**Kick-off: wedge robot for the 12 lb class**

Our works robot team needs a two-wheeled wedge combat robot for next season. It has no weapon: it gets its nose under an opponent and pushes. We build one a year, and the team drives and repairs it.

- **Mass:** 5.44 kg at most, ready to fight. This is the class rule.
- **Size:** it must fit the team's case, 450 x 350 x 150 mm inside.
- **Driving:** at least 3 m/s on the arena's steel floor, and it must drive on when flipped.
- **Attack:** get under an opponent with 1 mm of ground clearance, either way up. Push a wall with 25 N at a tyre grip of 0.8. Carry a 54 N opponent on the wedge.
- **Blows:** 790 N upward on each wheel in a landing, 790 N rearward on one wheel that clips a wall, and 2,600 N on the nose or inward on a wheel. What is inside sees 30 g in the landing and 50 g in a ram.
- **Power:** 12 V, with three minutes of hard pushing on one charge. The team's 2 A charger for nickel packs has two 4 mm banana plugs, and charging must not need the robot opened.
- **Control:** it works with the team's 75 MHz PCM transmitter, stops when the signal is lost, and keeps its radio link through a reversal at full speed. One cut-off must be within reach of a finger from outside, either way up.
- **Repair:** a failed drive is changed in the pits with hand tools and no soldering. A spare drive must come from ordinary shops.

We are a small fabrication and machine shop. There will be no special tooling for a single robot, and our hand-welded work comes true to about 0.5 mm.

# The design

## What the bout asks for

Mass decides most choices, so I work with 5.2 kg. At a grip of 0.8, with about a fifth of the weight on the nose (an estimate), the tyres give 0.8 × 0.8 × 51 = 33 N. That is 1.0 N m a wheel.

The hard cases are the blows. A wheel stands outside the body, so 790 N on it also bends whatever holds its shaft. The 2,600 N side ram enters through the wheel's centre.

## Driving on either face

The body is symmetrical about its middle plane, and the wheels stand out above and below it. The frame is 76.2 mm high, or 84.7 mm over the cover screws. 127 mm tyres leave 21 mm on each side.

| Choice | Alternative | Why it loses |
|---|---|---|
| Two driven wheels | Four | Two more gearmotors and wheels add 2 × (0.45 + 0.315) = 1.5 kg |
| 127 mm wheels | 100 mm | At 500 rpm they give 2.6 m/s |
| Tip 246 mm ahead of the axle | 200 mm | The wedge stands at 33°, and lifting needs 26 N |
| Frame tube wall 0.9 mm | 1.5 mm | About 1.4 m of tube gains 0.6 kg |
| Aluminium covers | Steel, same gauge | The pair gains 0.9 kg |
| Gearbox nose in a shaped pocket | Clamp round the case | 6.4 N m at 21 mm radius and 0.2 friction needs 1,500 N of squeeze on plastic |

## Getting under and lifting

Each wedge face slopes 11.25°. At rest the robot tips 14.9° onto its nose, so the upper face stands at 26°. Half an opponent's weight is 27 N. With 0.2 friction, lifting it takes 27 × tan(26° + 11.3°) = 21 N, or up to 23 N over the ground edge, which is up to 2.5° steeper. Nose drag under that load takes about 7 N of the 33 N, which leaves 25 N.

Two 1.52 mm steel plates meet at the tip. Each is ground underneath to a 0.8 mm land, so the edge is 1.6 mm thick when it is welded. If it had its final 0.8 mm by then, 0.5 mm of weld scatter could hold one end at 0.8 + 0.5 = 1.3 mm. So the last 0.4 mm comes off each outer face after welding, tapering out over 15 mm, and leaves the edge 0.8 mm thick and parallel to the axle. A full ram on 20 mm of it gives 2,600 / (20 × 0.79) = 165 MPa.

## The drive, and how it is held

Cordless-drill gearmotors are sold everywhere. 18,000 rpm through 36:1 gives 500 rpm, or 3.3 m/s. Each gives 1.4 N m at 10 A and 6.4 N m stalled alone, so the tyres normally slip first. Four set screws lock the drill's clutch. At stall each carries about 6.2 / (4 × 0.017) = 91 N.

The plastic gearbox nose sits 25.4 mm deep in a milled steel seat between the rails. The wheel's load acts 37.8 mm from the pocket's middle. In a landing the flats see about 27 MPa at the pocket's end, counting only the 11.3 mm of flat between the corner reliefs. At the front bush the 12 mm spindle sees 790 × 33.1 = 26 N m, or 154 MPa. Its thread root at the shoulder, bored for the lock screw, is weaker: 790 × 12.1 = 9.6 N m gives about 200 MPa if the hub's collar takes none of it.

A side ram pushes the gearbox inward. An aluminium ring behind it passes the load to two M4 screws, 1,300 N or about 150 MPa each, and on to pads inside the rails. These screws clamp plastic with no metal stop, so they get 0.5 N m and threadlocker.

The hub screws onto the spindle. A left-hand screw and a washer keep it from unscrewing.

## Why the body is 305 mm wide

To lift out, a drive must first move inward until its spindle clears the rail: 26 + 25.4 = 51.4 mm. Each drive reaches 121 mm in from the side, which leaves 63 mm between the solder tabs. The main switch stands in that space, so it sits on a carrier that comes out with two screws.

## Deck, power and leads

Everything electrical except the switch, aerial, jacks and motors rides on one aluminium tray. It parts from the frame at five plugs.

- **Supply:** ten 2 Ah nickel cells and a 60 A fuse. The tyres slip at about 20 A in all, so three minutes use 1 Ah.
- **Cut-off:** a double-pole toggle in the rear slot, 50 A a pole, one pole for each controller. A stalled motor takes 12 / (0.22 + 0.08) = 40 A.
- **Reversal:** without a limit each motor would briefly take 24 / (0.22 + 0.16) = 63 A, more than its switch pole and controller are rated for, and an overloaded cut-off could weld shut. So the controllers are of a type that limits each motor to 45 A, still above its 40 A stall. Reversals are slower for it, and the pack can still sag to 12 - 2 × 45 × 0.08 = 4.8 V. A 1,000 µF capacitor behind a diode feeds the receiver's converter meanwhile. Each controller must fit a place of 54 x 69 x 35 mm and weigh no more than 98 g.
- **Leads:** 12 AWG for the mains and 14 AWG for the branches, with the long runs held in adhesive clips. The aerial's screened cable passes two grommets in the upper rear member.
- **Charging:** two 4 mm jacks sit behind holes in the lower rear member.

## Pieces, materials and processes

For one robot, the pieces that we make come from stock tube, bar, sheet and plate.

| Pieces | Material | Process and what it asks |
|---|---|---|
| Rear members, posts, rails | S355 tube, 25.4 x 0.9 | Sawn, mitred, drilled; sloped rails milled to a taper |
| Front members | S355 tube, 19.05 x 12.7 x 0.9 | Sawn; drilled through both walls so that unset rivet nuts fit |
| Nose plates | S355, 1.52 | Laser-cut, ground underneath; edge ground outside after welding |
| Gearbox seats | S355 bar | Milled; the pocket's corners need reliefs |
| Anchor pads | S355, 3.04 | Laser-cut |
| Switch plate, tray ledges | S235, 1.52 | Laser-cut; ledges drilled for clinch nuts |
| Covers, switch carrier, tray | 5052-H32; 1.52, tray 1.21 | Laser-cut; covers and tray bent |
| Thrust rings, hubs, washers | 6061-T6 | Milled or turned |
| Battery stops | Acetal | Milled |
| Pads | Foam | Laser-cut |

S355 welds at this wall without hardening. Cover holes are 6.4 mm for M5 screws and tray holes 5.5 mm for M4. Both give at least 0.7 mm each way against 0.5 mm of weld scatter.

Bought: gearmotors, wheels, pack, controllers, receiver, converter, buzzer, switch, aerial, bus bar, fuses, jacks, plugs, fasteners and small fittings.

## Assembly and service

1. Weld the rear frame and lower rails. Set the seats in line with the rails' cross holes, then add the upper rails, ledges, front members and nose plates.
2. Grind the welds. Rest a bar through both seats on equal blocks, with the nose on a flat plate, and grind the edge, one face after the other, to 0.8 mm and until no 0.1 mm feeler passes under it. Paint all but the ground edge, where about 0.05 mm on each face would use up the last 0.1 mm of clearance, and set the covers' rivet nuts. Fit the charging jacks and the aerial with their leads.
3. Wire the deck on the bench, lower it in and screw it down.
4. Lower each drive in at the middle, slide it outward into its seat, shimmed so that the wheels will stand level, and fit its four screws from outside.
5. Fit the switch, wheels, plugs and covers.

To change a drive, remove the top cover, that wheel, the plugs, the switch carrier and the drive's four screws. The deck and the other drive stay in. Shim the new drive as in step 4.

## Check against the brief

| Target | Verdict |
|---|---|
| 5.44 kg | To be tested. The pieces sum to about 5.31 kg, and wire, paint and weld add 0.1 kg, so it comes out 0.2 kg above the 5.2 kg that I worked with. About 30 g remain under the limit, less than the stock's scatter, so weigh it before each event |
| 450 x 350 x 150 mm | Met: 390 x 310 x 127 |
| Drives when flipped | Met: tyres stand 21 mm beyond the screw heads on both faces |
| 3 m/s | Met: 3.3 m/s unloaded; at 3 m/s about 12 N of thrust is left |
| Under 1 mm clearance | Not shown: the edge is ground after welding to 0.8 mm, the same either way up, and parallel to the axle within 0.1 mm, so on equal blocks no end stands above 0.8 + 0.1 = 0.9 mm. But each gearbox has 0.1 mm of play either way in its seat, which can lift one end by 0.2 × 305 / 355 = 0.17 mm, to 1.07 mm, and unequal tyres add to it. The drives must be shimmed and the tyres matched until both wheels stand level within 0.1 mm |
| 25 N push | Met by calculation: about 31 N after nose drag |
| 54 N on the wedge | Met for strength: about 54 MPa in a 100 mm strip of cover, 64 MPa in a 50 mm strip of nose plate. Sliding under has 25 N against up to 23 N, on estimated friction, so try it with a 54 N load |
| 790 N and 2,600 N blows | To be tested: the nose edge's 165 MPa is under the 355 MPa of S355, and the thrust screws' 150 MPa under the 640 MPa of grade 8.8, but the bought gearbox's inside, its spindle's steel and the wheel's plastic core are unproven |
| 30 g and 50 g inside | To be tested: the tray may sag 1.8 mm, with 2.8 mm under its lowest screw |
| Three minutes, 12 V | Met: 1 Ah of 2 Ah |
| Charging while closed | Met: the plugs reach the jacks through 11.5 mm holes in the rear, and the 2 A passes a 5 A fuse |
| Transmitter, stop on lost signal | To be tested: the receiver suits and has a failsafe, but the aerial lies within the steel frame |
| Link through a reversal | To be tested, with the motors limited to 45 A |
| Outside cut-off | Met: the lever is in the rear slot, and each pole carries at most 45 A of its 50 A |
| Drive change, spares | Met, with hand tools and plugs, if the spare's clutch is locked and its leads and capacitors are soldered on beforehand. It is a common drill part |

Two weak spots remain. The front cover screws clear the floor by only 3.5 mm. The hub washers stand 0.7 mm beyond the tyres, so they meet a wall first.

design.py (build123d, millimetres) builds the pieces and their assembly, and ends with product, the parts list, where each made piece names the folder of its shop programs. Its other words: bodies: what moves as one, the first standing still; joins: how the copies of a body hold; joints: a tree, each at 0 in the pose drawn; holds_by: the pair that keeps a setting, or hand, or load; couples: gears, screws, belts and cables; rolls: how it runs on the floor; cables: drawn only; order: each copy with the way it comes from, and how far; show: about six seconds of the product at work; along: threaded on before the wire is fixed; in_place: wound, tied or threaded where it sits; carries: the load of its use; yearly: how many are made in a year; spec: the ratings, loads, sizes and flows of such a product; drives: what moves each axis; unit: two parts of one bought reducer or screw. Part 1 of 3:

FILE: design.py
"""Flying Wedge: an invertible two-wheeled combat robot of the 12 lb class.

A welded tube frame with a steel nose and two aluminium covers, driven by two cordless-drill gearmotors.
Body coordinates: origin in the middle of the axle, x to the right, y to the nose, z square to the middle plane.
"""
import math

from build123d import *


# Body
WIDTH = 304.8
HEIGHT = 76.2  # over the tubes
REAR = 44.45  # rear face behind the axle
BEND = 50.8  # start of the wedge, ahead of the axle
SLOPE = 11.25  # of each wedge face
SHEET = 1.52

# Frame
TUBE = 25.4
WALL = 0.9
TUBE_CORNER = 1.5
RAIL_SLOPE_LENGTH = 190
FRONT_TUBE_WIDTH, FRONT_TUBE_HEIGHT, FRONT_TUBE_MIDDLE = 19.05, 12.7, 95  # its middle is measured along the slope
NOSE_LENGTH = 97
NOSE_STOCK, NOSE_FACET = 0.4, 15  # ground off the outside after welding, to bring the edge parallel to the axle: depth at the edge, and length
NOSE_GAP = 0.9  # between the nose plate and the cover
SPAN = WIDTH - 2 * TUBE
RAIL_X = (WIDTH - TUBE) / 2
RAIL_Z = (HEIGHT - TUBE) / 2
REAR_Y = TUBE / 2 - REAR
REAR_INSIDE = TUBE - REAR
MITRE = TUBE * math.tan(math.radians(SLOPE / 2))
SIN, COS, TAN = (f(math.radians(SLOPE)) for f in (math.sin, math.cos, math.tan))
APEX = HEIGHT / 2 / SIN  # along the slope, to where the rails' outer faces meet

# Covers and their screws
COVER_SLOPE_LENGTH = 101
COVER_RADIUS = 3.2
COVER_HOLE = 6.4  # takes up the scatter of the welded frame
SCREW_PITCH = 76.2
ROW_XS = [SCREW_PITCH * (k - 1.5) for k in range(4)]
SIDE_SCREW_Y = -6.35
SLOPE_SCREWS = (15, 82.5)  # along the slope
FRONT_ROW = 92  # along the slope
LEVEL_HOLES = [(x, REAR_Y) for x in ROW_XS] + [(x, SIDE_SCREW_Y) for x in (-RAIL_X, RAIL_X)]
SLOPE_HOLES = [(x, s) for x in (-RAIL_X, RAIL_X) for s in SLOPE_SCREWS] + [(x, FRONT_ROW) for x in ROW_XS]
RIVET_HOLE, RIVET_HEAD, RIVET_LENGTH = 7, 8, 10  # flush M5 rivet nuts
NOSE_START = COVER_SLOPE_LENGTH + NOSE_GAP
NOSE_BEVEL = NOSE_START + NOSE_LENGTH - APEX
NOSE_LAND = SHEET - NOSE_STOCK - NOSE_BEVEL * TAN

# Rear fittings
JACK_X = 101.6
JACK_ACCESS = 11.5  # for a 4 mm banana plug
JACK_HOLE = 8.2
JACK_TAIL = 13
ANTENNA_Z = -5.5  # its base stands clear of the weld in the corner
ANTENNA_BASE, ANTENNA_COLLAR, ANTENNA_COIL, ANTENNA_LENGTH = 10, 2, 17, 212
ANTENNA_STUD, ANTENNA_TAG = 9, 8
GROMMET_HOLE, GROMMET_FLANGE, GROMMET_LIP, COAX = 4.8, 7, 1.2, 1.8  # for RG178
COAX_X = SPAN / 2 - ANTENNA_BASE - ANTENNA_COLLAR / 2
SWITCH_Z = 1
SWITCH_THROW = 24  # along the slot, where a finger has room to push the lever either way
SWITCH_PIVOT = 1.5  # outside the switch carrier
SWITCH_THREAD, SWITCH_NUT, SWITCH_NUT_THICKNESS = 11.9, 14.3, 2.4  # 15/32-32 panel bushing
SWITCH_HOLE, SWITCH_WINDOW, SWITCH_PLATE_WIDTH, SWITCH_CARRIER_HEIGHT = 12.2, 19, 58, 24
SWITCH_SCREWS, M4_HOLE = [(-22, 4), (22, 4)], 4.5  # above the antenna
SWITCH_BODY, SWITCH_BACK, SWITCH_BUSHING = (30, 19, 22), 30, 4
SWITCH_BLADE, SWITCH_PLUG = (7.9, 0.8, 8), (28, 14, 12)  # 5/16 in blades
SWITCH_BLADES = [(-8, 3.5), (8, 3.5), (-6, -3.5), (6, -3.5)]  # two feeds and two loads; the unequal rows key the plug
LEVER_LENGTH = 14.2
SWITCH_Y = REAR_INSIDE - SHEET

# Wheels; their depths are measured outward from the side of the frame
WHEEL_DIAMETER = 127
TRACK = 355
TYRE_WIDTH = 34
CORE_DIAMETER = 74
CORE_RIM, CORE_BOSS, CORE_RECESS = 4, 38, 31
CORE_WEB, CORE_BORE, CORE_HUB_LENGTH = 6, 15.37, 25.4
WHEEL_DEPTH = (TRACK - WIDTH) / 2
HUB_HEXAGON, HUB_FLANGE, HUB_DIAMETER = 25.4, 4.8, 15.42  # the barrel is 0.05 tight in the wheel before it is knurled
HUB_PROUD = 0.2  # of the barrel beyond the wheel, so that the washer clamps metal
HUB_COLLAR, HUB_COLLAR_LENGTH, HUB_PLAY, HUB_COUNTERBORE_DEPTH, HUB_CHAMFER = 15, 4, 0.03, 5.4, 0.5
WASHER_DIAMETER, WASHER_THICKNESS, WASHER_HOLE, WASHER_COUNTERSINK = 25.4, 4.8, 5.5, 9.6
LOCK_SCREW_HEAD, LOCK_SCREW_LENGTH = 9.6, 25  # the drill's M5 left-hand chuck screw
HUB_DEPTH = WHEEL_DEPTH - CORE_HUB_LENGTH / 2 - HUB_FLANGE
HUB_LENGTH = HUB_FLANGE + CORE_HUB_LENGTH + HUB_PROUD
WASHER_DEPTH = HUB_DEPTH + HUB_LENGTH

# Gearbox; its depths are measured inward from the face of its nose
SPINDLE_DIAMETER, SPINDLE_THREAD_LENGTH, SPINDLE_TAPPED = 12, 13, 14
SPINDLE_THREAD, SPINDLE_PITCH = 9.525, 25.4 / 24  # 3/8-24 UNF drill chuck thread
HUB_COUNTERBORE = SPINDLE_DIAMETER + HUB_PLAY
SPINDLE_SHOULDER = HUB_DEPTH + HUB_COUNTERBORE_DEPTH
SPINDLE_END = SPINDLE_SHOULDER + SPINDLE_THREAD_LENGTH
NECK_DIAMETER, NECK_FLATS, NECK_LENGTH, NECK_SCREW_RADIUS = 28.4, 22, 27.5, 11
BUSH_DIAMETER, BUSH_LENGTH, BUSH_DEPTH = 16, 10, 3
CASE_DIAMETER, CASE_FLOOR, CASE_END, GEARBOX_LENGTH = 42, 34, 52, 57
EAR_RADIUS, EAR_DIAMETER, EAR_ANGLE, EAR_LENGTH, EAR_RECESS = 22.5, 6, 60, 9, 2
THRUST_WASHER, MOTOR_SCREW_RADIUS, MOTOR_SCREW_RECESS = 0.5, 12.5, 2.2
POCKET_RADIUS, POCKET_ANGLE, SET_SCREW_LENGTH = 17, 45, 8
MODULE, SUN_TEETH, PLANET_TEETH, RING_TEETH, SHIFT = 0.7, 9, 18, 45, 0.3
RING_DIAMETER, RING_FACE, RING_LENGTH, RING_BUMP = 37.6, 35.7, 15.6, 1.5
CARRIER_DIAMETER, CARRIER_THICKNESS, PIN_DIAMETER, PLANET_WIDTH, END_PLAY = 26.5, 3, 3, 4.8, 0.2
PLANET_RADIUS = MODULE * (SUN_TEETH + PLANET_TEETH) / 2
PLANET_ANGLES = (0, 120, 240)
STAGE_RATIO = 1 + RING_TEETH / SUN_TEETH
STAGE_LENGTH = CARRIER_THICKNESS + PLANET_WIDTH + 2 * END_PLAY
OUTPUT_STAGE = CASE_FLOOR + 1  # front of the output carrier
INPUT_STAGE = OUTPUT_STAGE + STAGE_LENGTH  # front of the middle carrier

# Motor of size 550; its depths are measured inward from its front face
CAN_DIAMETER, CAN_LENGTH, CAN_WALL, CAN_BOSS = 36, 57, 1, 13
FLUX_RING_DIAMETER, FLUX_RING_START, FLUX_RING_LENGTH = 38.4, 4, 39
MOTOR_SHAFT, ARMATURE_DIAMETER, ARMATURE_START, ARMATURE_LENGTH = 3.2, 23.5, 9, 27
TAB_RADIUS, TAB_LENGTH, TAB_WIDTH, TAB_THICKNESS = 13, 7, 4.8, 0.8  # solder tabs
CAPACITOR_DIAMETER, CAPACITOR_LENGTH, CAPACITOR_LEAD, CAPACITOR_LIFT = 2.6, 4, 0.6, 2
MOTOR_SOCKET_X, MOTOR_TIE_X = 57, 54.6  # the socket's mouth and its tie, from the middle of the robot

# Motor mounts
SEAT_FLANGE, SEAT_FLOOR = 38.1, 2.5
SEAT_DIAMETER, SEAT_PLAY, SEAT_RELIEF, SEAT_BORE, LEAD_IN = 31.75, 0.1, 5, 14, 0.4  # the play is each side of the gearbox's nose
THRUST_RING_DIAMETER, THRUST_RING_BORE, THRUST_RING_THICKNESS, THRUST_EAR = 45, 38.7, 9.5, 10
THRUST_SCREW, THRUST_SCREW_PITCH, THRUST_SCREW_LENGTH, THRUST_ACCESS = 4, 0.7, 45, 8
ANCHOR_PAD, ANCHOR_THICKNESS, ANCHOR_HOLE = (16, 22), 3.04, 5

# Tray and what it carries
TRAY_TOP, TRAY_THICKNESS, TRAY_WIDTH, TRAY_REAR, TRAY_FRONT, TRAY_CORNER = -18, 1.21, 252, 23, 129, 3
TRAY_FLANGE, TRAY_RADIUS, TRAY_SLOT, M3_HOLE, TIE_HOLE = 14, 1.5, 3.2, 3.4, 4.2
TRAY_SCREW_X, TRAY_SCREW_YS, TRAY_SCREW_HOLE = 120.5, (34, 70, 106), 5.5  # the holes take up the scatter of the welded frame
LEDGE_WIDTH, LEDGE_OVERRUN, CLINCH_HOLE = 13.5, 7, 5.4  # for M4 clinch nuts
PAD = 3
CELL, CELL_COLUMNS, BATTERY_LENGTH, BATTERY_Y = 23, 5, 69, 78  # ten 4/5 sub-C cells of 23 x 34
BATTERY_STRAP_YS, BATTERY_STRAP_WIDTH, BATTERY_STRAP_THICKNESS = (60, 96), 12.7, 1.2
BATTERY_POLE_X, BATTERY_POLE_WIDTH, BATTERY_POLE_LENGTH, BATTERY_POLE_HEIGHT = 47, 6, 5, 8
STOP_WIDTH, STOP_HEIGHT, STOP_PLAY, STOP_SCREW_XS, STOP_PILOT = 8, 16, 0.5, (-48, 0, 48), 2.3
HORN_WIDTH, HORN_LENGTH, HORN_RELIEF = 3.5, 7, 2.5
# Keyed two-pole connectors: width, height, the socket's length, the plug's length, its nose's length, and half the pitch of the poles
BATTERY_CONNECTOR, SOCKET_Y = (20, 10, 16, 16, 10, 5), 69
MOTOR_CONNECTOR = (16, 8, 12, 8, 6, 4)
CHARGE_CONNECTOR, CHARGE_SOCKET_X = (10, 5, 10, 8, 5, 3), -22
PLUG_GRIP = 0.03
# Blade fuses: width, thickness and height of the body; width, thickness, length and pitch of the blades
MAIN_FUSE, MAIN_BLADES = (29.2, 8.9, 21.6), (8.1, 0.8, 12.7, 16.2)  # ISO 8820-3 maxi size
CHARGE_FUSE, CHARGE_BLADES = (10.9, 3.8, 8.8), (2.8, 0.8, 7.5, 8.1)  # ISO 8820-3 mini size
MAIN_HOLDER, MAIN_FUSE_X, MAIN_FUSE_Y = (35, 14, 20), 39, 68
CHARGE_HOLDER, CHARGE_FUSE_X, CHARGE_FUSE_Y = (16, 7, 11), -42, 42.5  # the fuse stands out behind the pack
CONTROLLER_X, CONTROLLER_Y, CONTROLLER_WIDTH, CONTROLLER_LENGTH, CONTROLLER_BASE = 89, 59, 54, 69, 4
CONTROLLER_HOLES, CONTROLLER_PLUG = [(-20, 29.5), (20, -29.5)], (20, 29)
TERMINAL_X, TERMINAL_Y, TERMINAL_SIZE, TERMINAL_HEIGHT = 7, 28.5, 7, 8
BOARD, FAN, FAN_HEIGHT, FAN_SEAT, BANK_RADIUS = 1.6, 40, 10, 25, 18
BUS_Y, BUS_LENGTH, BUS_WIDTH, BUS_BASE, BUS_HEIGHT, BUS_XS, BUS_SCREW_X = 29.5, 56, 10, 4, 11, (-15, -5, 5, 15), 24
RADIO_Y, RADIO_LENGTH, RADIO_WIDTH, RADIO_HEIGHT = 107, 52, 24, 20
CHANNEL_XS = [-23 + 3 * k for k in range(9)]  # eight channels and the supply
USED_CHANNELS = (0, 1, 7, 8)  # left and right controller, buzzer and converter
CHANNEL_Y, SERVO_PLUG_LENGTH, SERVO_PLUG_DEPTH = -5, 14, 8
AERIAL_SOCKET_X, AERIAL_PIN, AERIAL_DEPTH, AERIAL_PLUG, AERIAL_FERRULE = 22.5, 3.6, 4, (5, 5, 6), 7  # an MCX coaxial connector
TIE_X, TIE_WIDTH, TIE_THICKNESS, TOP_PAD_LENGTH = 102, 3.6, 1, 12
CLIP_SIZE, CLIP_HEIGHT, CLIP_WALL = 10, 6.6, 1.2
REAR_CLIP_XS, REAR_CLIP_Z, FRONT_CLIP_XS, FRONT_CLIP_Z, RAIL_CLIP_Y, RAIL_CLIP_Z = (-60, 15, 65), -27, (-25, 25), -11, 17, 31
CONVERTER_X, CONVERTER_HEIGHT, CONVERTER_INPUT, CONVERTER_OUTPUT = -101, 10, -7, 6
HOLD_UP_PLACE, HOLD_UP_DIAMETER, HOLD_UP_HEIGHT = (8.2, 1.5), 10, 16  # the converter's input capacitor
BUZZER_X, BUZZER_DIAMETER, BUZZER_HEIGHT = -75, 23, 12
TRAY_BOTTOM = TRAY_TOP - TRAY_THICKNESS
PAD_TOP = TRAY_TOP + PAD
BATTERY_WIDTH = CELL * CELL_COLUMNS
BATTERY_TOP = PAD_TOP + CELL
BATTERY_POLE_Y = BATTERY_Y + (BATTERY_LENGTH - BATTERY_POLE_LENGTH) / 2
CHARGE_SOCKET_Y = BATTERY_Y - BATTERY_LENGTH / 2
STOP_INSIDE = BATTERY_WIDTH + 2 * STOP_PLAY
STOP_LENGTH = STOP_INSIDE + 2 * HORN_WIDTH
STOP_YS = [BATTERY_Y + side * ((BATTERY_LENGTH + STOP_WIDTH) / 2 + STOP_PLAY) for side in (-1, 1)]
LEDGE_Y = (TRAY_SCREW_YS[0] + TRAY_SCREW_YS[-1]) / 2
LEDGE_LENGTH = TRAY_SCREW_YS[-1] - TRAY_SCREW_YS[0] + 2 * LEDGE_OVERRUN
LEDGE_HOLES = [(SPAN / 2 - TRAY_SCREW_X, y - LEDGE_Y) for y in TRAY_SCREW_YS]
TRAY_SCREWS = [(side * TRAY_SCREW_X, y) for side in (1, -1) for y in TRAY_SCREW_YS]
UNIT_SCREWS = [(side * CONTROLLER_X + x, CONTROLLER_Y + y) for side in (-1, 1) for x, y in CONTROLLER_HOLES] + [(side * BUS_SCREW_X, BUS_Y) for side in (-1, 1)]
STOP_SCREWS = [(x, y) for y in STOP_YS for x in STOP_SCREW_XS]
TIE_HOLES = [(TIE_X, RADIO_Y + side * (RADIO_WIDTH / 2 + TIE_THICKNESS)) for side in (-1, 1)]
TRAY_HOLES = {M3_HOLE: UNIT_SCREWS + STOP_SCREWS, TIE_HOLE: TIE_HOLES, TRAY_SCREW_HOLE: TRAY_SCREWS}
TRAY_SLOTS, TRAY_SLOT_LENGTH = [(side * (BATTERY_WIDTH + TRAY_SLOT) / 2, y) for side in (-1, 1) for y in BATTERY_STRAP_YS], 17  # for the battery straps

# At rest the robot stands on its tyres and the edge of the nose
TIP_Y = BEND + (NOSE_START + NOSE_LENGTH) * COS + (SHEET - NOSE_STOCK) * SIN
TIP_Z = NOSE_LAND * COS
PITCH = math.degrees(math.asin(WHEEL_DIAMETER / 2 / math.hypot(TIP_Y, TIP_Z)) - math.atan2(TIP_Z, TIP_Y))

ON_BASE = (Align.CENTER, Align.CENTER, Align.MIN)
UNDER = (Align.CENTER, Align.CENTER, Align.MAX)


def tube_section(width=TUBE, height=TUBE):
    with BuildSketch() as section:
        RectangleRounded(width, height, TUBE_CORNER)
        RectangleRounded(width - 2 * WALL, height - 2 * WALL, TUBE_CORNER - WALL, mode=Mode.SUBTRACT)
    return section.sketch


def rivet_hole():
    """The cutter for a countersunk rivet nut hole through one wall of a tube."""
    with BuildPart(mode=Mode.PRIVATE) as cutter:
        Cylinder(RIVET_HOLE / 2, 2 * WALL, align=UNDER)
        Cone(RIVET_HOLE / 2, RIVET_HEAD / 2, (RIVET_HEAD - RIVET_HOLE) / 2, align=UNDER)
    return cutter.part


def turned(points):
    """A solid of revolution about z from its (radius, z) outline."""
    with BuildPart(mode=Mode.PRIVATE) as solid:
        with BuildSketch(Plane.XZ):
            Polygon(*points, align=None)
        revolve(axis=Axis.Z)
    return solid.part


def polar(radius, angle):
    return radius * math.cos(math.radians(angle)), radius * math.sin(math.radians(angle))


def gear_outline(teeth, shift, addendum=0.9, dedendum=1.2, backlash=0.08):
    """A 20 degree spur gear with a tooth on +x; each flank is an arc through three points of its involute."""
    pitch = MODULE * teeth / 2
    base = pitch * math.cos(math.radians(20))
    tip, root = pitch + MODULE * (addendum + shift), pitch - MODULE * (dedendum - shift)
    thickness = MODULE * (math.pi / 2 + 2 * shift * math.tan(math.radians(20))) - backlash

    def flank(radius, side):
        roll, pitch_roll = math.acos(min(base / radius, 1)), math.radians(20)
        half = thickness / 2 / pitch + math.tan(pitch_roll) - pitch_roll - math.tan(roll) + roll
        return polar(radius, side * math.degrees(half))

    start = max(base, root)
    with BuildSketch(mode=Mode.PRIVATE) as tooth:
        with BuildLine():
            for side in (-1, 1):
                ThreePointArc(flank(start, side), flank((start + tip) / 2, side), flank(tip, side))
            Line(flank(tip, -1), flank(tip, 1))
            Polyline(flank(start, -1), flank(root - MODULE, -1), flank(root - MODULE, 1), flank(start, 1))
        make_face()
    with BuildSketch(mode=Mode.PRIVATE) as gear:
        Circle(root)
        with PolarLocations(0, teeth):
            add(tooth.sketch)
    return gear.sketch


# Welded frame

def rear_member():
    with BuildPart(mode=Mode.PRIVATE) as member:
        with BuildSketch(Plane.YZ):
            add(tube_section())
        extrude(amount=SPAN / 2, both=True)
        with Locations(*[(x, 0, TUBE / 2) for x in ROW_XS]):
            add(rivet_hole(), mode=Mode.SUBTRACT)
    return member.part


def make_upper_rear_member():
    """The antenna's cable comes in through its bottom wall and leaves through its front wall."""
    with BuildPart() as member:
        add(rear_member())
        with Locations(Pos(COAX_X, 0, 0), Pos(COAX_X, 0, 0) * Rot(90, 0, 0)):
            Cylinder(GROMMET_HOLE / 2, TUBE, align=UNDER, mode=Mode.SUBTRACT)
    return member.part


def make_lower_rear_member():
    """Drawn cover side up, like the upper member; the charging jacks pass its rear wall and sit in its front wall."""
    with BuildPart() as member:
        add(rear_member())
        with BuildSketch(Plane.XZ):
            with Locations((-JACK_X, 0), (JACK_X, 0)):
                Circle(JACK_ACCESS / 2)
        extrude(amount=TUBE, mode=Mode.SUBTRACT)
        with BuildSketch(Plane.XZ):
            with Locations((-JACK_X, 0), (JACK_X, 0)):
                Circle(JACK_HOLE / 2)
        extrude(amount=-TUBE, mode=Mode.SUBTRACT)
    return member.part


def make_left_post():
    with BuildPart() as post:
        extrude(tube_section(), amount=HEIGHT / 2, both=True, dir=(0, 0, 1))
    return post.part


def make_right_post():
    with BuildPart() as post:
        add(make_left_post())
        with Locations(Pos(-TUBE / 2, 0, ANTENNA_Z) * Rot(0, -90, 0)):
            add(rivet_hole(), mode=Mode.SUBTRACT)  # for the antenna's stud
    return post.part


def make_level_rail():
    """A thrust screw passes through it, with its head inside."""
    with BuildPart() as rail:
        with BuildSketch(Plane.XZ.offset(-REAR_INSIDE)):
            add(tube_section())
        extrude(amount=REAR_INSIDE - BEND)
        split(bisect_by=Plane((0, BEND, TUBE / 2), z_dir=(0, -TUBE, MITRE)), keep=Keep.TOP)
        with Locations((0, SIDE_SCREW_Y, TUBE / 2)):
            add(rivet_hole(), mode=Mode.SUBTRACT)
        with Locations(Plane.YZ):
            Cylinder(THRUST_ACCESS / 2, 2 * TUBE, mode=Mode.SUBTRACT)
    return rail.part


def make_sloped_rail():
    """The origin is on the outer face at the bend. The taper lies in the robot's middle plane, against the other rail."""
    with BuildPart() as rail:
        with BuildSketch(Plane.XZ):
            with Locations((0, -TUBE / 2)):
                add(tube_section())
        extrude(amount=-RAIL_SLOPE_LENGTH)
        split(bisect_by=Plane((0, 0, 0), z_dir=(0, TUBE, MITRE)), keep=Keep.TOP)
        split(bisect_by=Plane((0, APEX, 0), z_dir=(0, -SIN, COS)), keep=Keep.TOP)
        with Locations(*[(0, s, 0) for s in SLOPE_SCREWS]):
            add(rivet_hole(), mode=Mode.SUBTRACT)
    return rail.part


def make_front_member():
    """Carries the front row of cover screws and the rear edge of a nose plate."""
    with BuildPart() as member:
        with BuildSketch(Plane.YZ):
            add(tube_section(FRONT_TUBE_WIDTH, FRONT_TUBE_HEIGHT))
        extrude(amount=SPAN / 2, both=True)
        with Locations(*[(x, FRONT_ROW - FRONT_TUBE_MIDDLE, FRONT_TUBE_HEIGHT / 2) for x in ROW_XS]):
            add(rivet_hole(), mode=Mode.SUBTRACT)
            Hole(RIVET_HOLE / 2)  # on through the far wall, to pass the unset rivet nut and its tool's mandrel
    return member.part


def make_nose_plate():
    """Bevelled underneath, so that the two plates meet face to face in one thin leading edge. The facet outside is ground after welding."""
    with BuildPart() as plate:
        with BuildSketch(Plane.YZ):
            Polygon((0, 0), (NOSE_LENGTH - NOSE_BEVEL, 0), (NOSE_LENGTH, SHEET - NOSE_STOCK - NOSE_LAND), (NOSE_LENGTH, SHEET - NOSE_STOCK),
                    (NOSE_LENGTH - NOSE_FACET, SHEET), (0, SHEET), align=None)
        extrude(amount=WIDTH / 2, both=True)
    return plate.part


def double_d(diameter, flats):
    with BuildSketch(mode=Mode.PRIVATE) as outline:
        Circle(diameter / 2)
        Rectangle(2 * diameter, flats, mode=Mode.INTERSECT)
    return outline.sketch


def seat_pocket():
    """The section of the gearbox's nose with its play, and a relief for each of its four corners."""
    radius, flat = NECK_DIAMETER / 2 + SEAT_PLAY, NECK_FLATS / 2 + SEAT_PLAY
    angle = math.degrees(math.asin(flat / radius))
    centre = Vector(polar(radius, angle)) - Vector(polar(SEAT_RELIEF, (angle + 90) / 2))
    with BuildSketch(mode=Mode.PRIVATE) as pocket:
        add(double_d(2 * radius, 2 * flat))
        with GridLocations(2 * centre.X, 2 * centre.Y, 2, 2):
            Circle(SEAT_RELIEF)
    return pocket.sketch


def make_gearbox_seat():
    """One pocket takes the drive's torque, weight and fore-and-aft blows. Its outer flats space the two rails, and its flange lies on their sides."""
    with BuildPart() as seat:
        extrude(double_d(SEAT_DIAMETER, HEIGHT - 2 * TUBE), amount=TUBE, dir=(0, 0, -1))
        extrude(seat_pocket(), amount=TUBE, dir=(0, 0, -1), mode=Mode.SUBTRACT)
        chamfer(seat.faces().sort_by(Axis.Z)[0].inner_wires()[0].edges(), LEAD_IN)
        with BuildSketch():
            Circle(SEAT_FLANGE / 2)
            Circle(SEAT_BORE / 2, mode=Mode.SUBTRACT)
            with PolarLocations(NECK_SCREW_RADIUS, 2):
                Circle(M3_HOLE / 2, mode=Mode.SUBTRACT)
        extrude(amount=SEAT_FLOOR)
    return seat.part


def thrust_ring_outline():
    """A circle with two ears, joined to it by tangents."""
    angle = math.degrees(math.asin((THRUST_RING_DIAMETER - THRUST_EAR) / 2 / RAIL_Z))
    (x, y), (ear_x, ear_y) = polar(THRUST_RING_DIAMETER / 2, angle), polar(THRUST_EAR / 2, angle)
    with BuildSketch(mode=Mode.PRIVATE) as outline:
        with BuildLine():
            for side in (1, -1):
                ThreePointArc((side * x, -y), (side * THRUST_RING_DIAMETER / 2, 0), (side * x, y))
                ThreePointArc((ear_x, side * (RAIL_Z + ear_y)), (0, side * (RAIL_Z + THRUST_EAR / 2)), (-ear_x, side * (RAIL_Z + ear_y)))
                for end in (1, -1):
                    Line((side * x, end * y), (side * ear_x, end * (RAIL_Z + ear_y)))
        make_face()
    return outline.sketch


def make_thrust_ring():
    """Slips over the motor and bears on the back of the gearbox, so that a side blow on the wheel goes through two screws into the rails."""
    with BuildPart() as ring:
        extrude(thrust_ring_outline(), amount=THRUST_RING_THICKNESS, dir=(0, 0, -1))
        Hole(THRUST_RING_BORE / 2)
        chamfer(ring.faces().sort_by(Axis.Z)[-1].inner_wires()[0].edges(), LEAD_IN)
        with PolarLocations(RAIL_Z, 2, 90):
            Hole(THRUST_SCREW / 2)  # M4
    return ring.part


def make_anchor_pad():
    """Lies inside its rail, and carries a thrust screw's pull to the corners of the tube."""
    with BuildPart() as pad:
        with BuildSketch():
            RectangleRounded(*ANCHOR_PAD, 1.5)
            Circle(ANCHOR_HOLE / 2, mode=Mode.SUBTRACT)
        extrude(amount=ANCHOR_THICKNESS)
    return pad.part


def make_switch_plate():
    """The switch's lever and nut pass its window."""
    with BuildPart() as plate:
        with BuildSketch():
            Rectangle(SWITCH_PLATE_WIDTH, HEIGHT - 2 * TUBE)
            with Locations((0, SWITCH_Z)):
                Circle(SWITCH_WINDOW / 2, mode=Mode.SUBTRACT)
            with Locations(*SWITCH_SCREWS):
                Circle(M4_HOLE / 2, mode=Mode.SUBTRACT)
        extrude(amount=SHEET)
    return plate.part


def switch_carrier_blank():
    with BuildSketch(mode=Mode.PRIVATE) as blank:
        RectangleRounded(SWITCH_PLATE_WIDTH, SWITCH_CARRIER_HEIGHT, 2)
        with Locations((0, SWITCH_Z)):
            Circle(SWITCH_HOLE / 2, mode=Mode.SUBTRACT)
    return blank.sketch


def make_switch_carrier():
    """Comes out with the switch after two screws, which clears the way for either gearmotor."""
    with BuildPart() as carrier_plate:
        extrude(switch_carrier_blank(), amount=SHEET, dir=(0, 0, 1))
        with Locations(*SWITCH_SCREWS):
            Hole(CLINCH_HOLE / 2)
    return carrier_plate.part


def ledge_outline():
    with BuildSketch(mode=Mode.PRIVATE) as outline:
        Rectangle(LEDGE_WIDTH, LEDGE_LENGTH, align=(Align.MIN, Align.CENTER))
        fillet(outline.vertices().group_by(Axis.X)[-1], 4)
    return outline.sketch


def make_tray_ledge():
    with BuildPart() as ledge:
        extrude(ledge_outline(), amount=SHEET, dir=(0, 0, 1))
        with Locations(*LEDGE_HOLES):
            Hole(CLINCH_HOLE / 2)
    return ledge.part


# Covers, tray and pads

def make_cover():
    """The origin is on the underside at the bend."""
    with BuildPart() as cover:
        with BuildSketch(Plane.YZ) as side:
            end_y, end_z = COVER_SLOPE_LENGTH * COS, -COVER_SLOPE_LENGTH * SIN
            ridge = SHEET * math.tan(math.radians(SLOPE / 2))
            Polygon((-REAR - BEND, 0), (0, 0), (end_y, end_z), (end_y + SHEET * SIN, end_z + SHEET * COS), (ridge, SHEET), (-REAR - BEND, SHEET), align=None)
            fillet(side.vertices().sort_by_distance((0, 0, 0))[0], COVER_RADIUS)
            fillet(side.vertices().sort_by_distance((ridge, SHEET, 0))[0], COVER_RADIUS + SHEET)
        extrude(amount=WIDTH / 2, both=True)
        with Locations(*[Pos(x, y - BEND) for x, y in LEVEL_HOLES], *[Rot(-SLOPE, 0, 0) * Pos(x, s) for x, s in SLOPE_HOLES]):
            Cylinder(COVER_HOLE / 2, 4 * SHEET, mode=Mode.SUBTRACT)
    return cover.part


def make_tray():
    """Stiffened by a flange down at the rear and a flange up at the front; z = 0 is its floor."""
    rear, front, low, high = TRAY_REAR + TRAY_THICKNESS, TRAY_FRONT - TRAY_THICKNESS, -TRAY_FLANGE, TRAY_FLANGE - TRAY_THICKNESS
    with BuildPart() as tray:
        with BuildSketch(Plane.YZ) as side:
            Polygon((TRAY_REAR, low), (rear, low), (rear, -TRAY_THICKNESS), (TRAY_FRONT, -TRAY_THICKNESS), (TRAY_FRONT, high), (front, high), (front, 0), (TRAY_REAR, 0), align=None)
            fillet([side.vertices().sort_by_distance(corner)[0] for corner in ((rear, -TRAY_THICKNESS, 0), (front, 0, 0))], TRAY_RADIUS)
            fillet([side.vertices().sort_by_distance(corner)[0] for corner in ((TRAY_REAR, 0, 0), (TRAY_FRONT, -TRAY_THICKNESS, 0))], TRAY_RADIUS + TRAY_THICKNESS)
        extrude(amount=TRAY_WIDTH / 2, both=True)
        levels = tray.edges().filter_by(Axis.Y).group_by(Axis.Z)
        fillet(levels[0] + levels[-1], TRAY_CORNER)
        with BuildSketch():
            with Locations(*TRAY_SLOTS):
                SlotOverall(TRAY_SLOT_LENGTH, TRAY_SLOT, rotation=90)
        extrude(amount=-TRAY_THICKNESS, mode=Mode.SUBTRACT)
        for diameter, places in TRAY_HOLES.items():
            with Locations(*places):
                Hole(diameter / 2)
    return tray.part


def stop_outline():
    """A bar with a horn at each end, toward +y; the reliefs take the pack's corners."""
    with BuildSketch(mode=Mode.PRIVATE) as outline:
        with Locations((0, HORN_LENGTH / 2)):
            RectangleRounded(STOP_LENGTH, STOP_WIDTH + HORN_LENGTH, 1)
        with Locations((0, STOP_WIDTH / 2)):
            Rectangle(STOP_INSIDE, HORN_LENGTH, align=(Align.CENTER, Align.MIN), mode=Mode.SUBTRACT)
            with GridLocations(STOP_INSIDE - 2 * HORN_RELIEF, 0, 2, 1):
                Circle(HORN_RELIEF, mode=Mode.SUBTRACT)
    return outline.sketch


def make_battery_stop():
    """The bar stops the pack in a ram, and the horns in a side blow; its straps only hold it down."""
    with BuildPart() as stop:
        extrude(stop_outline(), amount=STOP_HEIGHT, dir=(0, 0, 1))
        with Locations(*[(x, 0) for x in STOP_SCREW_XS]):
            Hole(STOP_PILOT / 2)
    return stop.part


def foam_pad(length, width):
    with BuildPart() as pad:
        with BuildSketch():
            RectangleRounded(length, width, 2)
        extrude(amount=PAD)
    return pad.part


def make_battery_pad():
    return foam_pad(BATTERY_WIDTH, BATTERY_LENGTH)


def make_radio_pad():
    return foam_pad(RADIO_LENGTH, RADIO_WIDTH)


def make_tie_pad():
    return foam_pad(TOP_PAD_LENGTH, RADIO_WIDTH)


# Wheels

def make_hub():
    """Its barrel is knurled and pressed into the wheel. The counterbore is a close fit on the spindle's journal, and its floor stops on the shoulder."""
    with BuildPart() as hub:
        with BuildSketch():
            RegularPolygon(HUB_HEXAGON / 2, 6, major_radius=False)
        extrude(amount=HUB_FLANGE)
        Cylinder(HUB_DIAMETER / 2, HUB_LENGTH, align=ON_BASE)  # without the knurl's crests, which bite into the wheel
        chamfer(hub.edges().group_by(Axis.Z)[-1], HUB_CHAMFER)
        Cylinder(HUB_COLLAR / 2, HUB_COLLAR_LENGTH, align=UNDER)
        Hole(SPINDLE_THREAD / 2)  # 3/8-24 UNF
        with Locations((0, 0, HUB_COUNTERBORE_DEPTH)):
            Cylinder(HUB_COUNTERBORE / 2, HUB_COUNTERBORE_DEPTH + HUB_COLLAR_LENGTH, align=UNDER, mode=Mode.SUBTRACT)
        chamfer(hub.edges().group_by(Axis.Z)[0].sort_by(SortBy.RADIUS)[0], HUB_CHAMFER)
    return hub.part


def make_hub_washer():
    with BuildPart() as washer:
        Cylinder(WASHER_DIAMETER / 2, WASHER_THICKNESS, align=ON_BASE)
        chamfer(washer.edges().group_by(Axis.Z)[-1], HUB_CHAMFER)
        with Locations((0, 0, WASHER_THICKNESS)):
            CounterSinkHole(WASHER_HOLE / 2, WASHER_COUNTERSINK / 2, counter_sink_angle=90)
    return washer.part


def make_tyre():
    crown = WHEEL_DIAMETER / 2 - TYRE_WIDTH / 2
    with BuildPart() as tyre:
        with BuildSketch(Plane.XZ):
            with BuildLine():
                Polyline((crown, TYRE_WIDTH / 2), (CORE_DIAMETER / 2, TYRE_WIDTH / 2), (CORE_DIAMETER / 2, -TYRE_WIDTH / 2), (crown, -TYRE_WIDTH / 2))
                ThreePointArc((crown, -TYRE_WIDTH / 2), (WHEEL_DIAMETER / 2, 0), (crown, TYRE_WIDTH / 2))
            make_face()
        revolve(axis=Axis.Z)
    return tyre.part


def make_wheel_core():
    rim, face = CORE_DIAMETER / 2, TYRE_WIDTH / 2
    with BuildPart() as core:
        with BuildSketch(Plane.XZ) as section:
            Polygon((CORE_BORE / 2, 0), (rim, 0), (rim, face), (rim - CORE_RIM, face), (rim - CORE_RIM - 1, CORE_WEB / 2), (CORE_BOSS / 2 + 1, CORE_WEB / 2),
                    (CORE_BOSS / 2, face), (CORE_RECESS / 2, face), (CORE_RECESS / 2, CORE_HUB_LENGTH / 2), (CORE_BORE / 2, CORE_HUB_LENGTH / 2), align=None)
            fillet(section.vertices().group_by(Axis.Y)[1], 4)
            chamfer(section.vertices().group_by(Axis.X)[0].sort_by(Axis.Y)[-1], HUB_CHAMFER)
            mirror(about=Plane.XZ)
        revolve(axis=Axis.Z)
    return core.part


def make_lock_screw():
    head = LOCK_SCREW_HEAD / 2
    with BuildPart() as screw:
        add(turned([(0, 0), (0, -LOCK_SCREW_LENGTH), (2, -LOCK_SCREW_LENGTH), (2.5, 0.5 - LOCK_SCREW_LENGTH), (2.5, 2.5 - head), (head, 0)]))
        with PolarLocations(0, 2, angular_range=180):
            Box(4.6, 1, 2, align=UNDER, mode=Mode.SUBTRACT)
    return screw.part


# The drill gearmotor, bought as one unit; z points outward from the face of its nose

def make_gearbox_housing():
    with BuildPart() as housing:
        extrude(double_d(NECK_DIAMETER, NECK_FLATS), amount=NECK_LENGTH, dir=(0, 0, -1))
        chamfer(housing.edges().group_by(Axis.Z)[-1], 0.8)
        with Locations((0, 0, -NECK_LENGTH)):
            Cylinder(CASE_DIAMETER / 2, CASE_END - NECK_LENGTH, align=UNDER)
        with BuildSketch(Plane.XY.offset(-CASE_END)):
            with PolarLocations(EAR_RADIUS, 3, EAR_ANGLE):
                Circle(EAR_DIAMETER / 2)
        extrude(amount=EAR_LENGTH)
        with Locations((0, 0, -CASE_END)):
            with PolarLocations(EAR_RADIUS, 3, EAR_ANGLE):
                Cylinder(1.25, EAR_LENGTH, align=ON_BASE, mode=Mode.SUBTRACT)
            Cylinder(RING_DIAMETER / 2, CASE_END - CASE_FLOOR, align=ON_BASE, mode=Mode.SUBTRACT)
        Hole(BUSH_DIAMETER / 2)
        with PolarLocations(NECK_SCREW_RADIUS, 2):
            Cylinder(1.15, 14, align=UNDER, mode=Mode.SUBTRACT)
        with BuildSketch(Plane.XY.offset(-NECK_LENGTH)):  # the clutch's ball pockets, every other one tapped
            with PolarLocations(POCKET_RADIUS, 4, POCKET_ANGLE):
                Circle(2.5)
            with PolarLocations(POCKET_RADIUS, 4):
                Circle(2)
        extrude(amount=NECK_LENGTH - CASE_FLOOR - RING_BUMP - 0.5, mode=Mode.SUBTRACT)
    return housing.part


def make_spindle_bush():
    with BuildPart() as bush:
        Cylinder(BUSH_DIAMETER / 2, BUSH_LENGTH, align=UNDER)
        Hole(SPINDLE_DIAMETER / 2 + 0.03)
    return bush.part


def make_ring_gear():
    """The set screws stand between the eight bumps on its face."""
    with BuildPart() as ring:
        with BuildSketch():
            Circle(RING_DIAMETER / 2)
            add(gear_outline(RING_TEETH, -SHIFT, addendum=1.2, dedendum=0.6, backlash=-0.12), rotation=180 / RING_TEETH, mode=Mode.SUBTRACT)
        extrude(amount=-RING_LENGTH)
        with BuildSketch():
            Circle(RING_DIAMETER / 2)
            Circle(POCKET_RADIUS - 0.2, mode=Mode.SUBTRACT)
            with PolarLocations(POCKET_RADIUS, 8):
                Rectangle(8, 5.1, mode=Mode.SUBTRACT)
        extrude(amount=RING_BUMP)
    return ring.part


def carrier():
    """A planet carrier: a disc below z = 0 with three pins."""
    with BuildPart(mode=Mode.PRIVATE) as disc:
        Cylinder(CARRIER_DIAMETER / 2, CARRIER_THICKNESS, align=UNDER)
        with PolarLocations(PLANET_RADIUS, len(PLANET_ANGLES)):
            Cylinder(PIN_DIAMETER / 2, STAGE_LENGTH - END_PLAY, align=UNDER)
    return disc.part


def make_spindle():
    """The output carrier with its shaft, threaded outside for the hub and inside, left-handed, for the lock screw."""
    shaft, thread, clip = SPINDLE_DIAMETER / 2, SPINDLE_THREAD / 2, 0.1 - BUSH_DEPTH
    with BuildPart() as spindle:
        add(turned([(0, -OUTPUT_STAGE), (shaft + 1.5, -OUTPUT_STAGE), (shaft + 1.5, -CASE_FLOOR - 0.1), (shaft, -CASE_FLOOR - 0.1), (shaft, clip), (shaft + 1.5, clip), (shaft + 1.5, clip + 1),
                    (shaft, clip + 1), (shaft, SPINDLE_SHOULDER), (thread, SPINDLE_SHOULDER), (thread, SPINDLE_END - 0.6), (thread - 0.6, SPINDLE_END), (0, SPINDLE_END)]))
        with Locations((0, 0, -OUTPUT_STAGE)):
            add(carrier())
        with Locations((0, 0, SPINDLE_END)):
            Cylinder(2.5, SPINDLE_TAPPED, align=UNDER, mode=Mode.SUBTRACT)
    return spindle.part


def make_sun_carrier():
    """The carrier of the first stage, with the sun of the second."""
    with BuildPart() as sun:
        add(carrier())
        extrude(gear_outline(SUN_TEETH, SHIFT), amount=PLANET_WIDTH + END_PLAY, dir=(0, 0, 1))
    return sun.part


def make_planet():
    with BuildPart() as planet:
        with BuildSketch():
            add(gear_outline(PLANET_TEETH, -SHIFT), rotation=180 / PLANET_TEETH)
            Circle(PIN_DIAMETER / 2 + 0.03, mode=Mode.SUBTRACT)
        extrude(amount=-PLANET_WIDTH)
    return planet.part


def make_motor_plate():
    with BuildPart() as plate:
        with BuildSketch():
            Circle(CASE_DIAMETER / 2)
            with PolarLocations(EAR_RADIUS, 3, EAR_ANGLE):
                Circle(EAR_DIAMETER / 2)
                Circle(1.3, mode=Mode.SUBTRACT)
            Circle(CAN_BOSS / 2, mode=Mode.SUBTRACT)
        extrude(amount=CASE_END - GEARBOX_LENGTH)
        with PolarLocations(MOTOR_SCREW_RADIUS, 2):
            CounterBoreHole(1.6, 2.9, MOTOR_SCREW_RECESS)
        with Locations((0, 0, CASE_END - GEARBOX_LENGTH)):
            with PolarLocations(EAR_RADIUS, 3, EAR_ANGLE):
                Cylinder(2.2, EAR_RECESS, align=ON_BASE, mode=Mode.SUBTRACT)
    return plate.part


def make_thrust_washer():
    with BuildPart() as washer:
        Cylinder(RING_DIAMETER / 2, THRUST_WASHER, align=ON_BASE)
        Hole(CAN_BOSS / 2)
    return washer.part


def make_motor_screw():
    with BuildPart() as screw:
        Cylinder(2.75, 2, align=ON_BASE)
        Cylinder(1.5, 5, align=UNDER)
    return screw.part


def make_case_screw():
    with BuildPart() as screw:
        Cylinder(2.1, 1.8, align=UNDER)
        Cylinder(1.25, 10, align=ON_BASE)
    return screw.part


def make_motor_can():
    with BuildPart() as can:
        Cylinder(CAN_DIAMETER / 2, CAN_LENGTH, align=UNDER)
        Cylinder(CAN_BOSS / 2, 4, align=ON_BASE)
        with Locations((0, 0, -FLUX_RING_START)):
            Cylinder(FLUX_RING_DIAMETER / 2, FLUX_RING_LENGTH, align=UNDER)
        with Locations((0, 0, -CAN_WALL)):
            Cylinder(CAN_DIAMETER / 2 - CAN_WALL, CAN_LENGTH, align=UNDER, mode=Mode.SUBTRACT)
        Hole(MOTOR_SHAFT / 2 + 0.02)
        with PolarLocations(MOTOR_SCREW_RADIUS, 2):
            Hole(1.5)
        with Locations((0, 0, -FLUX_RING_START - FLUX_RING_LENGTH - 4)):  # vents over the fan
            Box(CAN_DIAMETER + 2, 13, 4.5, mode=Mode.SUBTRACT)
    return can.part


def make_motor_magnet():
    with BuildPart() as magnet:
        with BuildSketch(Plane.XZ):
            with Locations((ARMATURE_DIAMETER / 2 + 0.5, -ARMATURE_START)):
                Rectangle((CAN_DIAMETER - ARMATURE_DIAMETER) / 2 - CAN_WALL - 0.5, ARMATURE_LENGTH, align=(Align.MIN, Align.MAX))
        revolve(axis=Axis.Z, revolution_arc=130)
    return magnet.part


def make_end_bell():
    """Closes the can, with the rear bearing, two brushes and their tabs; z = 0 is the end of the can."""
    with BuildPart() as bell:
        Cylinder(CAN_DIAMETER / 2 - CAN_WALL, 2, align=ON_BASE)
        Cylinder(CAN_BOSS / 2, 4, align=UNDER)
        Hole(MOTOR_SHAFT / 2 + 0.02)
        with PolarLocations(TAB_RADIUS, 2, 90):
            Box(TAB_THICKNESS, TAB_WIDTH, TAB_LENGTH, align=UNDER)
        with PolarLocations(4.6, 2, 90):
            Box(11, 5, 8, align=(Align.MIN, Align.CENTER, Align.MIN))
    return bell.part


def make_rotor():
    """Shaft, five-pole armature, fan, commutator and pinion. A pin through the rear slot and the can's vent holds the fan while a wheel is screwed on or off."""
    pinion = GEARBOX_LENGTH - INPUT_STAGE - CARRIER_THICKNESS - END_PLAY
    stack_end = ARMATURE_START + ARMATURE_LENGTH
    with BuildPart() as rotor:
        with BuildSketch(Plane.XY.offset(-ARMATURE_START)):
            Circle(ARMATURE_DIAMETER / 2)
            with PolarLocations(ARMATURE_DIAMETER / 2, 5):
                Rectangle(4, 2, mode=Mode.SUBTRACT)
        extrude(amount=-ARMATURE_LENGTH)
        add(turned([(0, -CAN_LENGTH - 4), (MOTOR_SHAFT / 2, -CAN_LENGTH - 4), (MOTOR_SHAFT / 2, 2.1 - CAN_LENGTH), (4.5, 2.1 - CAN_LENGTH), (4.5, -stack_end - 10), (15, -stack_end - 10), (15, -stack_end - 7),
                    (9.5, -stack_end - 6), (9.5, 5 - ARMATURE_START), (3, 5 - ARMATURE_START), (3, -CAN_WALL - 0.1), (MOTOR_SHAFT / 2, -CAN_WALL - 0.1), (MOTOR_SHAFT / 2, pinion), (0, pinion)]))
        with Locations((0, 0, -stack_end - 10)):
            with PolarLocations(12, 6, 30):
                Box(5.8, 1, 2.5, align=UNDER)
        with BuildSketch(Plane.XY.offset(pinion)):
            add(gear_outline(SUN_TEETH, SHIFT))
        extrude(amount=-PLANET_WIDTH - 1)
    return rotor.part


def make_capacitor():
    """Soldered between a motor tab and the rim of the can; the origin is on the tab's edge."""
    reach = math.sqrt(((CAN_DIAMETER - CAN_WALL) / 2) ** 2 - TAB_RADIUS ** 2) - TAB_WIDTH / 2
    with BuildPart() as capacitor:
        with Locations(Plane.YZ.offset(-reach / 2)):
            Cylinder(CAPACITOR_DIAMETER / 2, CAPACITOR_LENGTH)
            Cylinder(CAPACITOR_LEAD / 2, reach)
        with Locations((-reach, 0, -CAPACITOR_LEAD)):
            Cylinder(CAPACITOR_LEAD / 2 + 0.1, CAPACITOR_LIFT + CAPACITOR_LEAD, align=ON_BASE)
    return capacitor.part


def make_motor_tie():
    """Drawn tight round the motor and the socket that lies on it."""
    radius, half = FLUX_RING_DIAMETER / 2, MOTOR_CONNECTOR[0] / 2
    top = radius + MOTOR_CONNECTOR[1]
    leaves = math.degrees(math.atan2(top, half) - math.acos(radius / math.hypot(top, half)))
    with BuildSketch() as inside:
        with BuildLine():
            ThreePointArc(polar(radius, leaves), (0, -radius), polar(radius, 180 - leaves))
            Polyline(polar(radius, 180 - leaves), (-half, top), (half, top), polar(radius, leaves))
        make_face()
    with BuildPart() as tie:
        with BuildSketch():
            offset(inside.sketch, TIE_THICKNESS)
            add(inside.sketch, mode=Mode.SUBTRACT)
        extrude(amount=TIE_WIDTH / 2, both=True)
        with Locations((0, top, 0)):
            Box(6, 4.5, 6, align=(Align.CENTER, Align.MIN, Align.CENTER))
    return tie.part


# Bought electrical parts

def make_battery():
    """Five sticks of two cells in a shrink sleeve; the string ends in covered solder tags at the front corners."""
    with BuildPart() as battery:
        with BuildSketch(Plane.XZ):
            with Locations((0, CELL / 2)):
                SlotOverall(BATTERY_WIDTH, CELL)
                with GridLocations(CELL, CELL + 7, CELL_COLUMNS - 1, 2):
                    Circle(6, mode=Mode.SUBTRACT)
        extrude(amount=BATTERY_LENGTH / 2, both=True)
        with Locations(*[(side * BATTERY_POLE_X, BATTERY_POLE_Y - BATTERY_Y, CELL) for side in (1, -1)]):
            Box(BATTERY_POLE_WIDTH, BATTERY_POLE_LENGTH, 2 * BATTERY_POLE_HEIGHT)
    return battery.part


def blade_fuse(body, blades):
    """z = 0 is the shoulder that sits on the holder."""
    width, thickness, length, pitch = blades
    with BuildPart() as fuse:
        Box(*body, align=ON_BASE)
        chamfer(fuse.edges().group_by(Axis.Z)[-1], 0.5)
        with GridLocations(pitch, 0, 2, 1):
            Box(width, thickness, length, align=UNDER)
    return fuse.part


def fuse_holder(size, blades):
    """An in-line holder with a lead for each blade; z = 0 is its mouth."""
    width, thickness, length, pitch = blades
    with BuildPart() as holder:
        Box(*size, align=UNDER)
        with GridLocations(pitch, 0, 2, 1):
            Box(width + 0.2, thickness - 2 * PLUG_GRIP, length + 0.5, align=UNDER, mode=Mode.SUBTRACT)
    return holder.part


def make_main_fuse():
    return blade_fuse(MAIN_FUSE, MAIN_BLADES)


def make_main_fuse_holder():
    return fuse_holder(MAIN_HOLDER, MAIN_BLADES)


def make_charge_fuse():
    return blade_fuse(CHARGE_FUSE, CHARGE_BLADES)


def make_charge_fuse_holder():
    return fuse_holder(CHARGE_HOLDER, CHARGE_BLADES)


def plug_key(width, height, grip=0):
    """The D-shaped nose of a plug, which fits one way only."""
    wall = 0.15 * height - grip
    with BuildSketch(mode=Mode.PRIVATE) as key:
        Rectangle(width - 2 * wall, height - 2 * wall)
        chamfer(key.vertices().group_by(Axis.X)[0], 0.2 * height)
    return key.sketch


def keyed_socket(connector):
    """z = 0 is its mouth."""
    width, height, length, _, nose, _ = connector
    with BuildPart() as socket:
        Box(width, height, length, align=UNDER)
        extrude(plug_key(width, height), amount=nose + 0.5, dir=(0, 0, -1), mode=Mode.SUBTRACT)
    return socket.part


def keyed_plug(connector):
    width, height, _, length, nose, _ = connector
    with BuildPart() as plug:
        extrude(plug_key(width, height, PLUG_GRIP), amount=nose, dir=(0, 0, -1))
        chamfer(plug.edges().group_by(Axis.Z)[0], 0.5)
        Box(width, 0.75 * height, length, align=ON_BASE)
    return plug.part


def make_battery_socket():
    return keyed_socket(BATTERY_CONNECTOR)


def make_battery_plug():
    return keyed_plug(BATTERY_CONNECTOR)


def make_motor_socket():
    return keyed_socket(MOTOR_CONNECTOR)


def make_motor_plug():
    return keyed_plug(MOTOR_CONNECTOR)


def make_charge_socket():
    return keyed_socket(CHARGE_CONNECTOR)


def make_charge_plug():
    return keyed_plug(CHARGE_CONNECTOR)


def make_switch_plug():
    """z = 0 is its mouth. The supply lead is crimped to both contacts of the feed row."""
    width, thickness, length = SWITCH_BLADE
    with BuildPart() as plug:
        Box(*SWITCH_PLUG, align=UNDER)
        with Locations(*SWITCH_BLADES):
            Box(width + 0.2, thickness - 2 * PLUG_GRIP, length + 0.5, align=UNDER, mode=Mode.SUBTRACT)
    return plug.part

def make_aerial_plug():
    """A right-angle plug; z = 0 is its shoulder, and its cable leaves toward -y."""
    with BuildPart() as plug:
        Cylinder(AERIAL_PIN / 2 + PLUG_GRIP, AERIAL_DEPTH, align=UNDER)
        chamfer(plug.edges().group_by(Axis.Z)[0], 0.3)
        Box(*AERIAL_PLUG, align=ON_BASE)
        with Locations(Pos(0, 0, AERIAL_PLUG[2] / 2) * Rot(90, 0, 0)):
            Cylinder(1.5, AERIAL_FERRULE, align=ON_BASE)
    return plug.part


def make_cable_clip():
    """Stands on z = 0; the leads run along x, and go in past the lip at one side."""
    with BuildPart() as clip:
        with BuildSketch(Plane.YZ):
            with Locations((0, CLIP_HEIGHT / 2)):
                RectangleRounded(CLIP_SIZE, CLIP_HEIGHT, 0.5)
                Rectangle(CLIP_SIZE - 2 * CLIP_WALL, CLIP_HEIGHT - 2 * CLIP_WALL, mode=Mode.SUBTRACT)
            with Locations((0, CLIP_WALL)):
                Rectangle(CLIP_SIZE, 1, align=Align.MIN, mode=Mode.SUBTRACT)
        extrude(amount=CLIP_SIZE / 2, both=True)
    return clip.part


def make_grommet():
    """z = 0 is the outer face of the tube's wall."""
    bore, waist, flange = COAX / 2, GROMMET_HOLE / 2, GROMMET_FLANGE / 2
    with BuildPart() as grommet:
        add(turned([(bore, GROMMET_LIP), (flange, GROMMET_LIP), (flange, 0), (waist, 0), (waist, -WALL), (flange - 0.4, -WALL), (waist - 0.4, -WALL - GROMMET_LIP), (bore, -WALL - GROMMET_LIP)]))
    return grommet.part


def band(width, height, corner, thickness, breadth):
    """A strap drawn tight round a load with rounded shoulders that stands on y = 0."""
    with BuildSketch() as inside:
        Rectangle(width, height, align=(Align.CENTER, Align.MIN))
        if corner:
            fillet(inside.vertices().group_by(Axis.Y)[-1], corner)
    with BuildPart() as strap:
        with BuildSketch():
            offset(inside.sketch, thickness)
            add(inside.sketch, mode=Mode.SUBTRACT)
        extrude(amount=breadth / 2, both=True)
    return strap.part


def make_battery_strap():
    return band(BATTERY_WIDTH, BATTERY_TOP - TRAY_BOTTOM, CELL / 2, BATTERY_STRAP_THICKNESS, BATTERY_STRAP_WIDTH)


def make_cable_tie():
    height = TRAY_THICKNESS + RADIO_HEIGHT + 2 * PAD
    with BuildPart() as tie:
        add(band(RADIO_WIDTH, height, 0, TIE_THICKNESS, TIE_WIDTH))
        with Locations((0, height, 0)):
            Box(6, 4.5, 6, align=(Align.CENTER, Align.MIN, Align.CENTER))
    return tie.part


def servo_plug_outline(grip=0):
    """A three-pin servo plug at 2.54 pitch, keyed by its two bevelled corners."""
    with BuildSketch(mode=Mode.PRIVATE) as outline:
        Rectangle(2.5 + 2 * grip, 7.8)
        chamfer(outline.vertices().group_by(Axis.X)[0], 0.8)
    return outline.sketch


def make_servo_plug():
    with BuildPart() as plug:
        extrude(servo_plug_outline(PLUG_GRIP), amount=SERVO_PLUG_LENGTH, dir=(0, 0, 1))
        chamfer(plug.edges().group_by(Axis.Z)[0], 0.3)
    return plug.part


def make_controller_case():
    with BuildPart() as case:
        with BuildSketch():
            RectangleRounded(CONTROLLER_WIDTH, CONTROLLER_LENGTH, 4)
            with Locations(*CONTROLLER_HOLES):
                Circle(M3_HOLE / 2, mode=Mode.SUBTRACT)
        extrude(amount=CONTROLLER_BASE)
        with GridLocations(FAN - 4, FAN - 4, 2, 2):
            Cylinder(2, FAN_SEAT, align=ON_BASE)
        with Locations(CONTROLLER_PLUG):
            Box(5, 10.4, CONTROLLER_BASE + SERVO_PLUG_DEPTH, align=ON_BASE)
        with BuildSketch(Plane.XY.offset(CONTROLLER_BASE)):
            with Locations(CONTROLLER_PLUG):
                add(servo_plug_outline())
        extrude(amount=SERVO_PLUG_DEPTH, mode=Mode.SUBTRACT)
    return case.part


def make_controller_board():
    with BuildPart() as board:
        with BuildSketch():
            Rectangle(CONTROLLER_WIDTH - 4, FAN + 5)
            Rectangle(4 * TERMINAL_X + 2, CONTROLLER_LENGTH - 3)
            with GridLocations(FAN - 4, FAN - 4, 2, 2):
                Circle(2.1, mode=Mode.SUBTRACT)
        extrude(amount=BOARD)
        Cylinder(6.3, 16, align=ON_BASE)  # the supply's capacitor
    return board.part


def make_transistor_bank():
    """One leg of the bridge: three TO-220 transistors side by side."""
    with BuildPart() as bank:
        Box(1, 30, 3, align=ON_BASE)
        with Locations((0, 0, 3)):
            with GridLocations(0, 10.2, 1, 3):
                Box(4.4, 9.8, 9, align=ON_BASE)
                Box(1.3, 9.8, 15, align=ON_BASE)
    return bank.part


def make_controller_terminal():
    with BuildPart() as terminal:
        Box(TERMINAL_SIZE, TERMINAL_SIZE, TERMINAL_HEIGHT - 2, align=ON_BASE)
        Cylinder(3.3, TERMINAL_HEIGHT, align=ON_BASE)
    return terminal.part


def make_controller_fan():
    with BuildPart() as fan:
        with BuildSketch():
            RectangleRounded(FAN, FAN, 2)
            Circle(FAN / 2 - 1, mode=Mode.SUBTRACT)
            Circle(10)
            with PolarLocations(14, 7):
                Rectangle(12, 1.2, rotation=25)
        extrude(amount=FAN_HEIGHT)
    return fan.part


def make_bus_base():
    with BuildPart() as base:
        with BuildSketch():
            RectangleRounded(BUS_LENGTH, BUS_WIDTH, 3)
            with GridLocations(2 * BUS_SCREW_X, 0, 2, 1):
                Circle(M3_HOLE / 2, mode=Mode.SUBTRACT)
        extrude(amount=BUS_BASE)
    return base.part


def make_bus_bar():
    with BuildPart() as bar:
        Box(BUS_XS[-1] - BUS_XS[0] + 8, 8, 4, align=ON_BASE)
        with Locations(*[(x, 0) for x in BUS_XS]):
            Cylinder(3.3, BUS_HEIGHT - BUS_BASE, align=ON_BASE)
    return bar.part


def make_receiver():
    with BuildPart() as receiver:
        Box(RADIO_LENGTH, RADIO_WIDTH, RADIO_HEIGHT, align=ON_BASE)
        fillet(receiver.edges().filter_by(Axis.Z), 1)
        with BuildSketch(Plane.XY.offset(RADIO_HEIGHT)):
            with Locations(*[(x, CHANNEL_Y) for x in CHANNEL_XS]):
                add(servo_plug_outline())
        extrude(amount=-SERVO_PLUG_DEPTH, mode=Mode.SUBTRACT)
        with Locations((AERIAL_SOCKET_X, 0, RADIO_HEIGHT)):
            Cylinder(AERIAL_PIN / 2, AERIAL_DEPTH + 0.5, align=UNDER, mode=Mode.SUBTRACT)
    return receiver.part


def make_converter():
    """Its capacitor, behind a blocking diode, feeds the receiver while the motors pull the pack's voltage down."""
    with BuildPart() as converter:
        Box(27, RADIO_WIDTH - 2, BOARD, align=ON_BASE)
        with Locations((0, CONVERTER_INPUT)):
            Box(18, 6, CONVERTER_HEIGHT, align=ON_BASE)
        with Locations((0, CONVERTER_OUTPUT)):
            Box(8, 3, CONVERTER_HEIGHT, align=ON_BASE)
        with Locations((-9, 4)):  # choke
            Cylinder(4, CONVERTER_HEIGHT - 1, align=ON_BASE)
        with Locations(HOLD_UP_PLACE):
            Cylinder(HOLD_UP_DIAMETER / 2, BOARD + HOLD_UP_HEIGHT, align=ON_BASE)
    return converter.part


def make_buzzer():
    with BuildPart() as buzzer:
        Cylinder(BUZZER_DIAMETER / 2, BUZZER_HEIGHT, align=ON_BASE)
        chamfer(buzzer.edges().group_by(Axis.Z)[-1], 1)
        with Locations((0, 0, BUZZER_HEIGHT)):
            Cylinder(1.5, 4, align=UNDER, mode=Mode.SUBTRACT)
    return buzzer.part
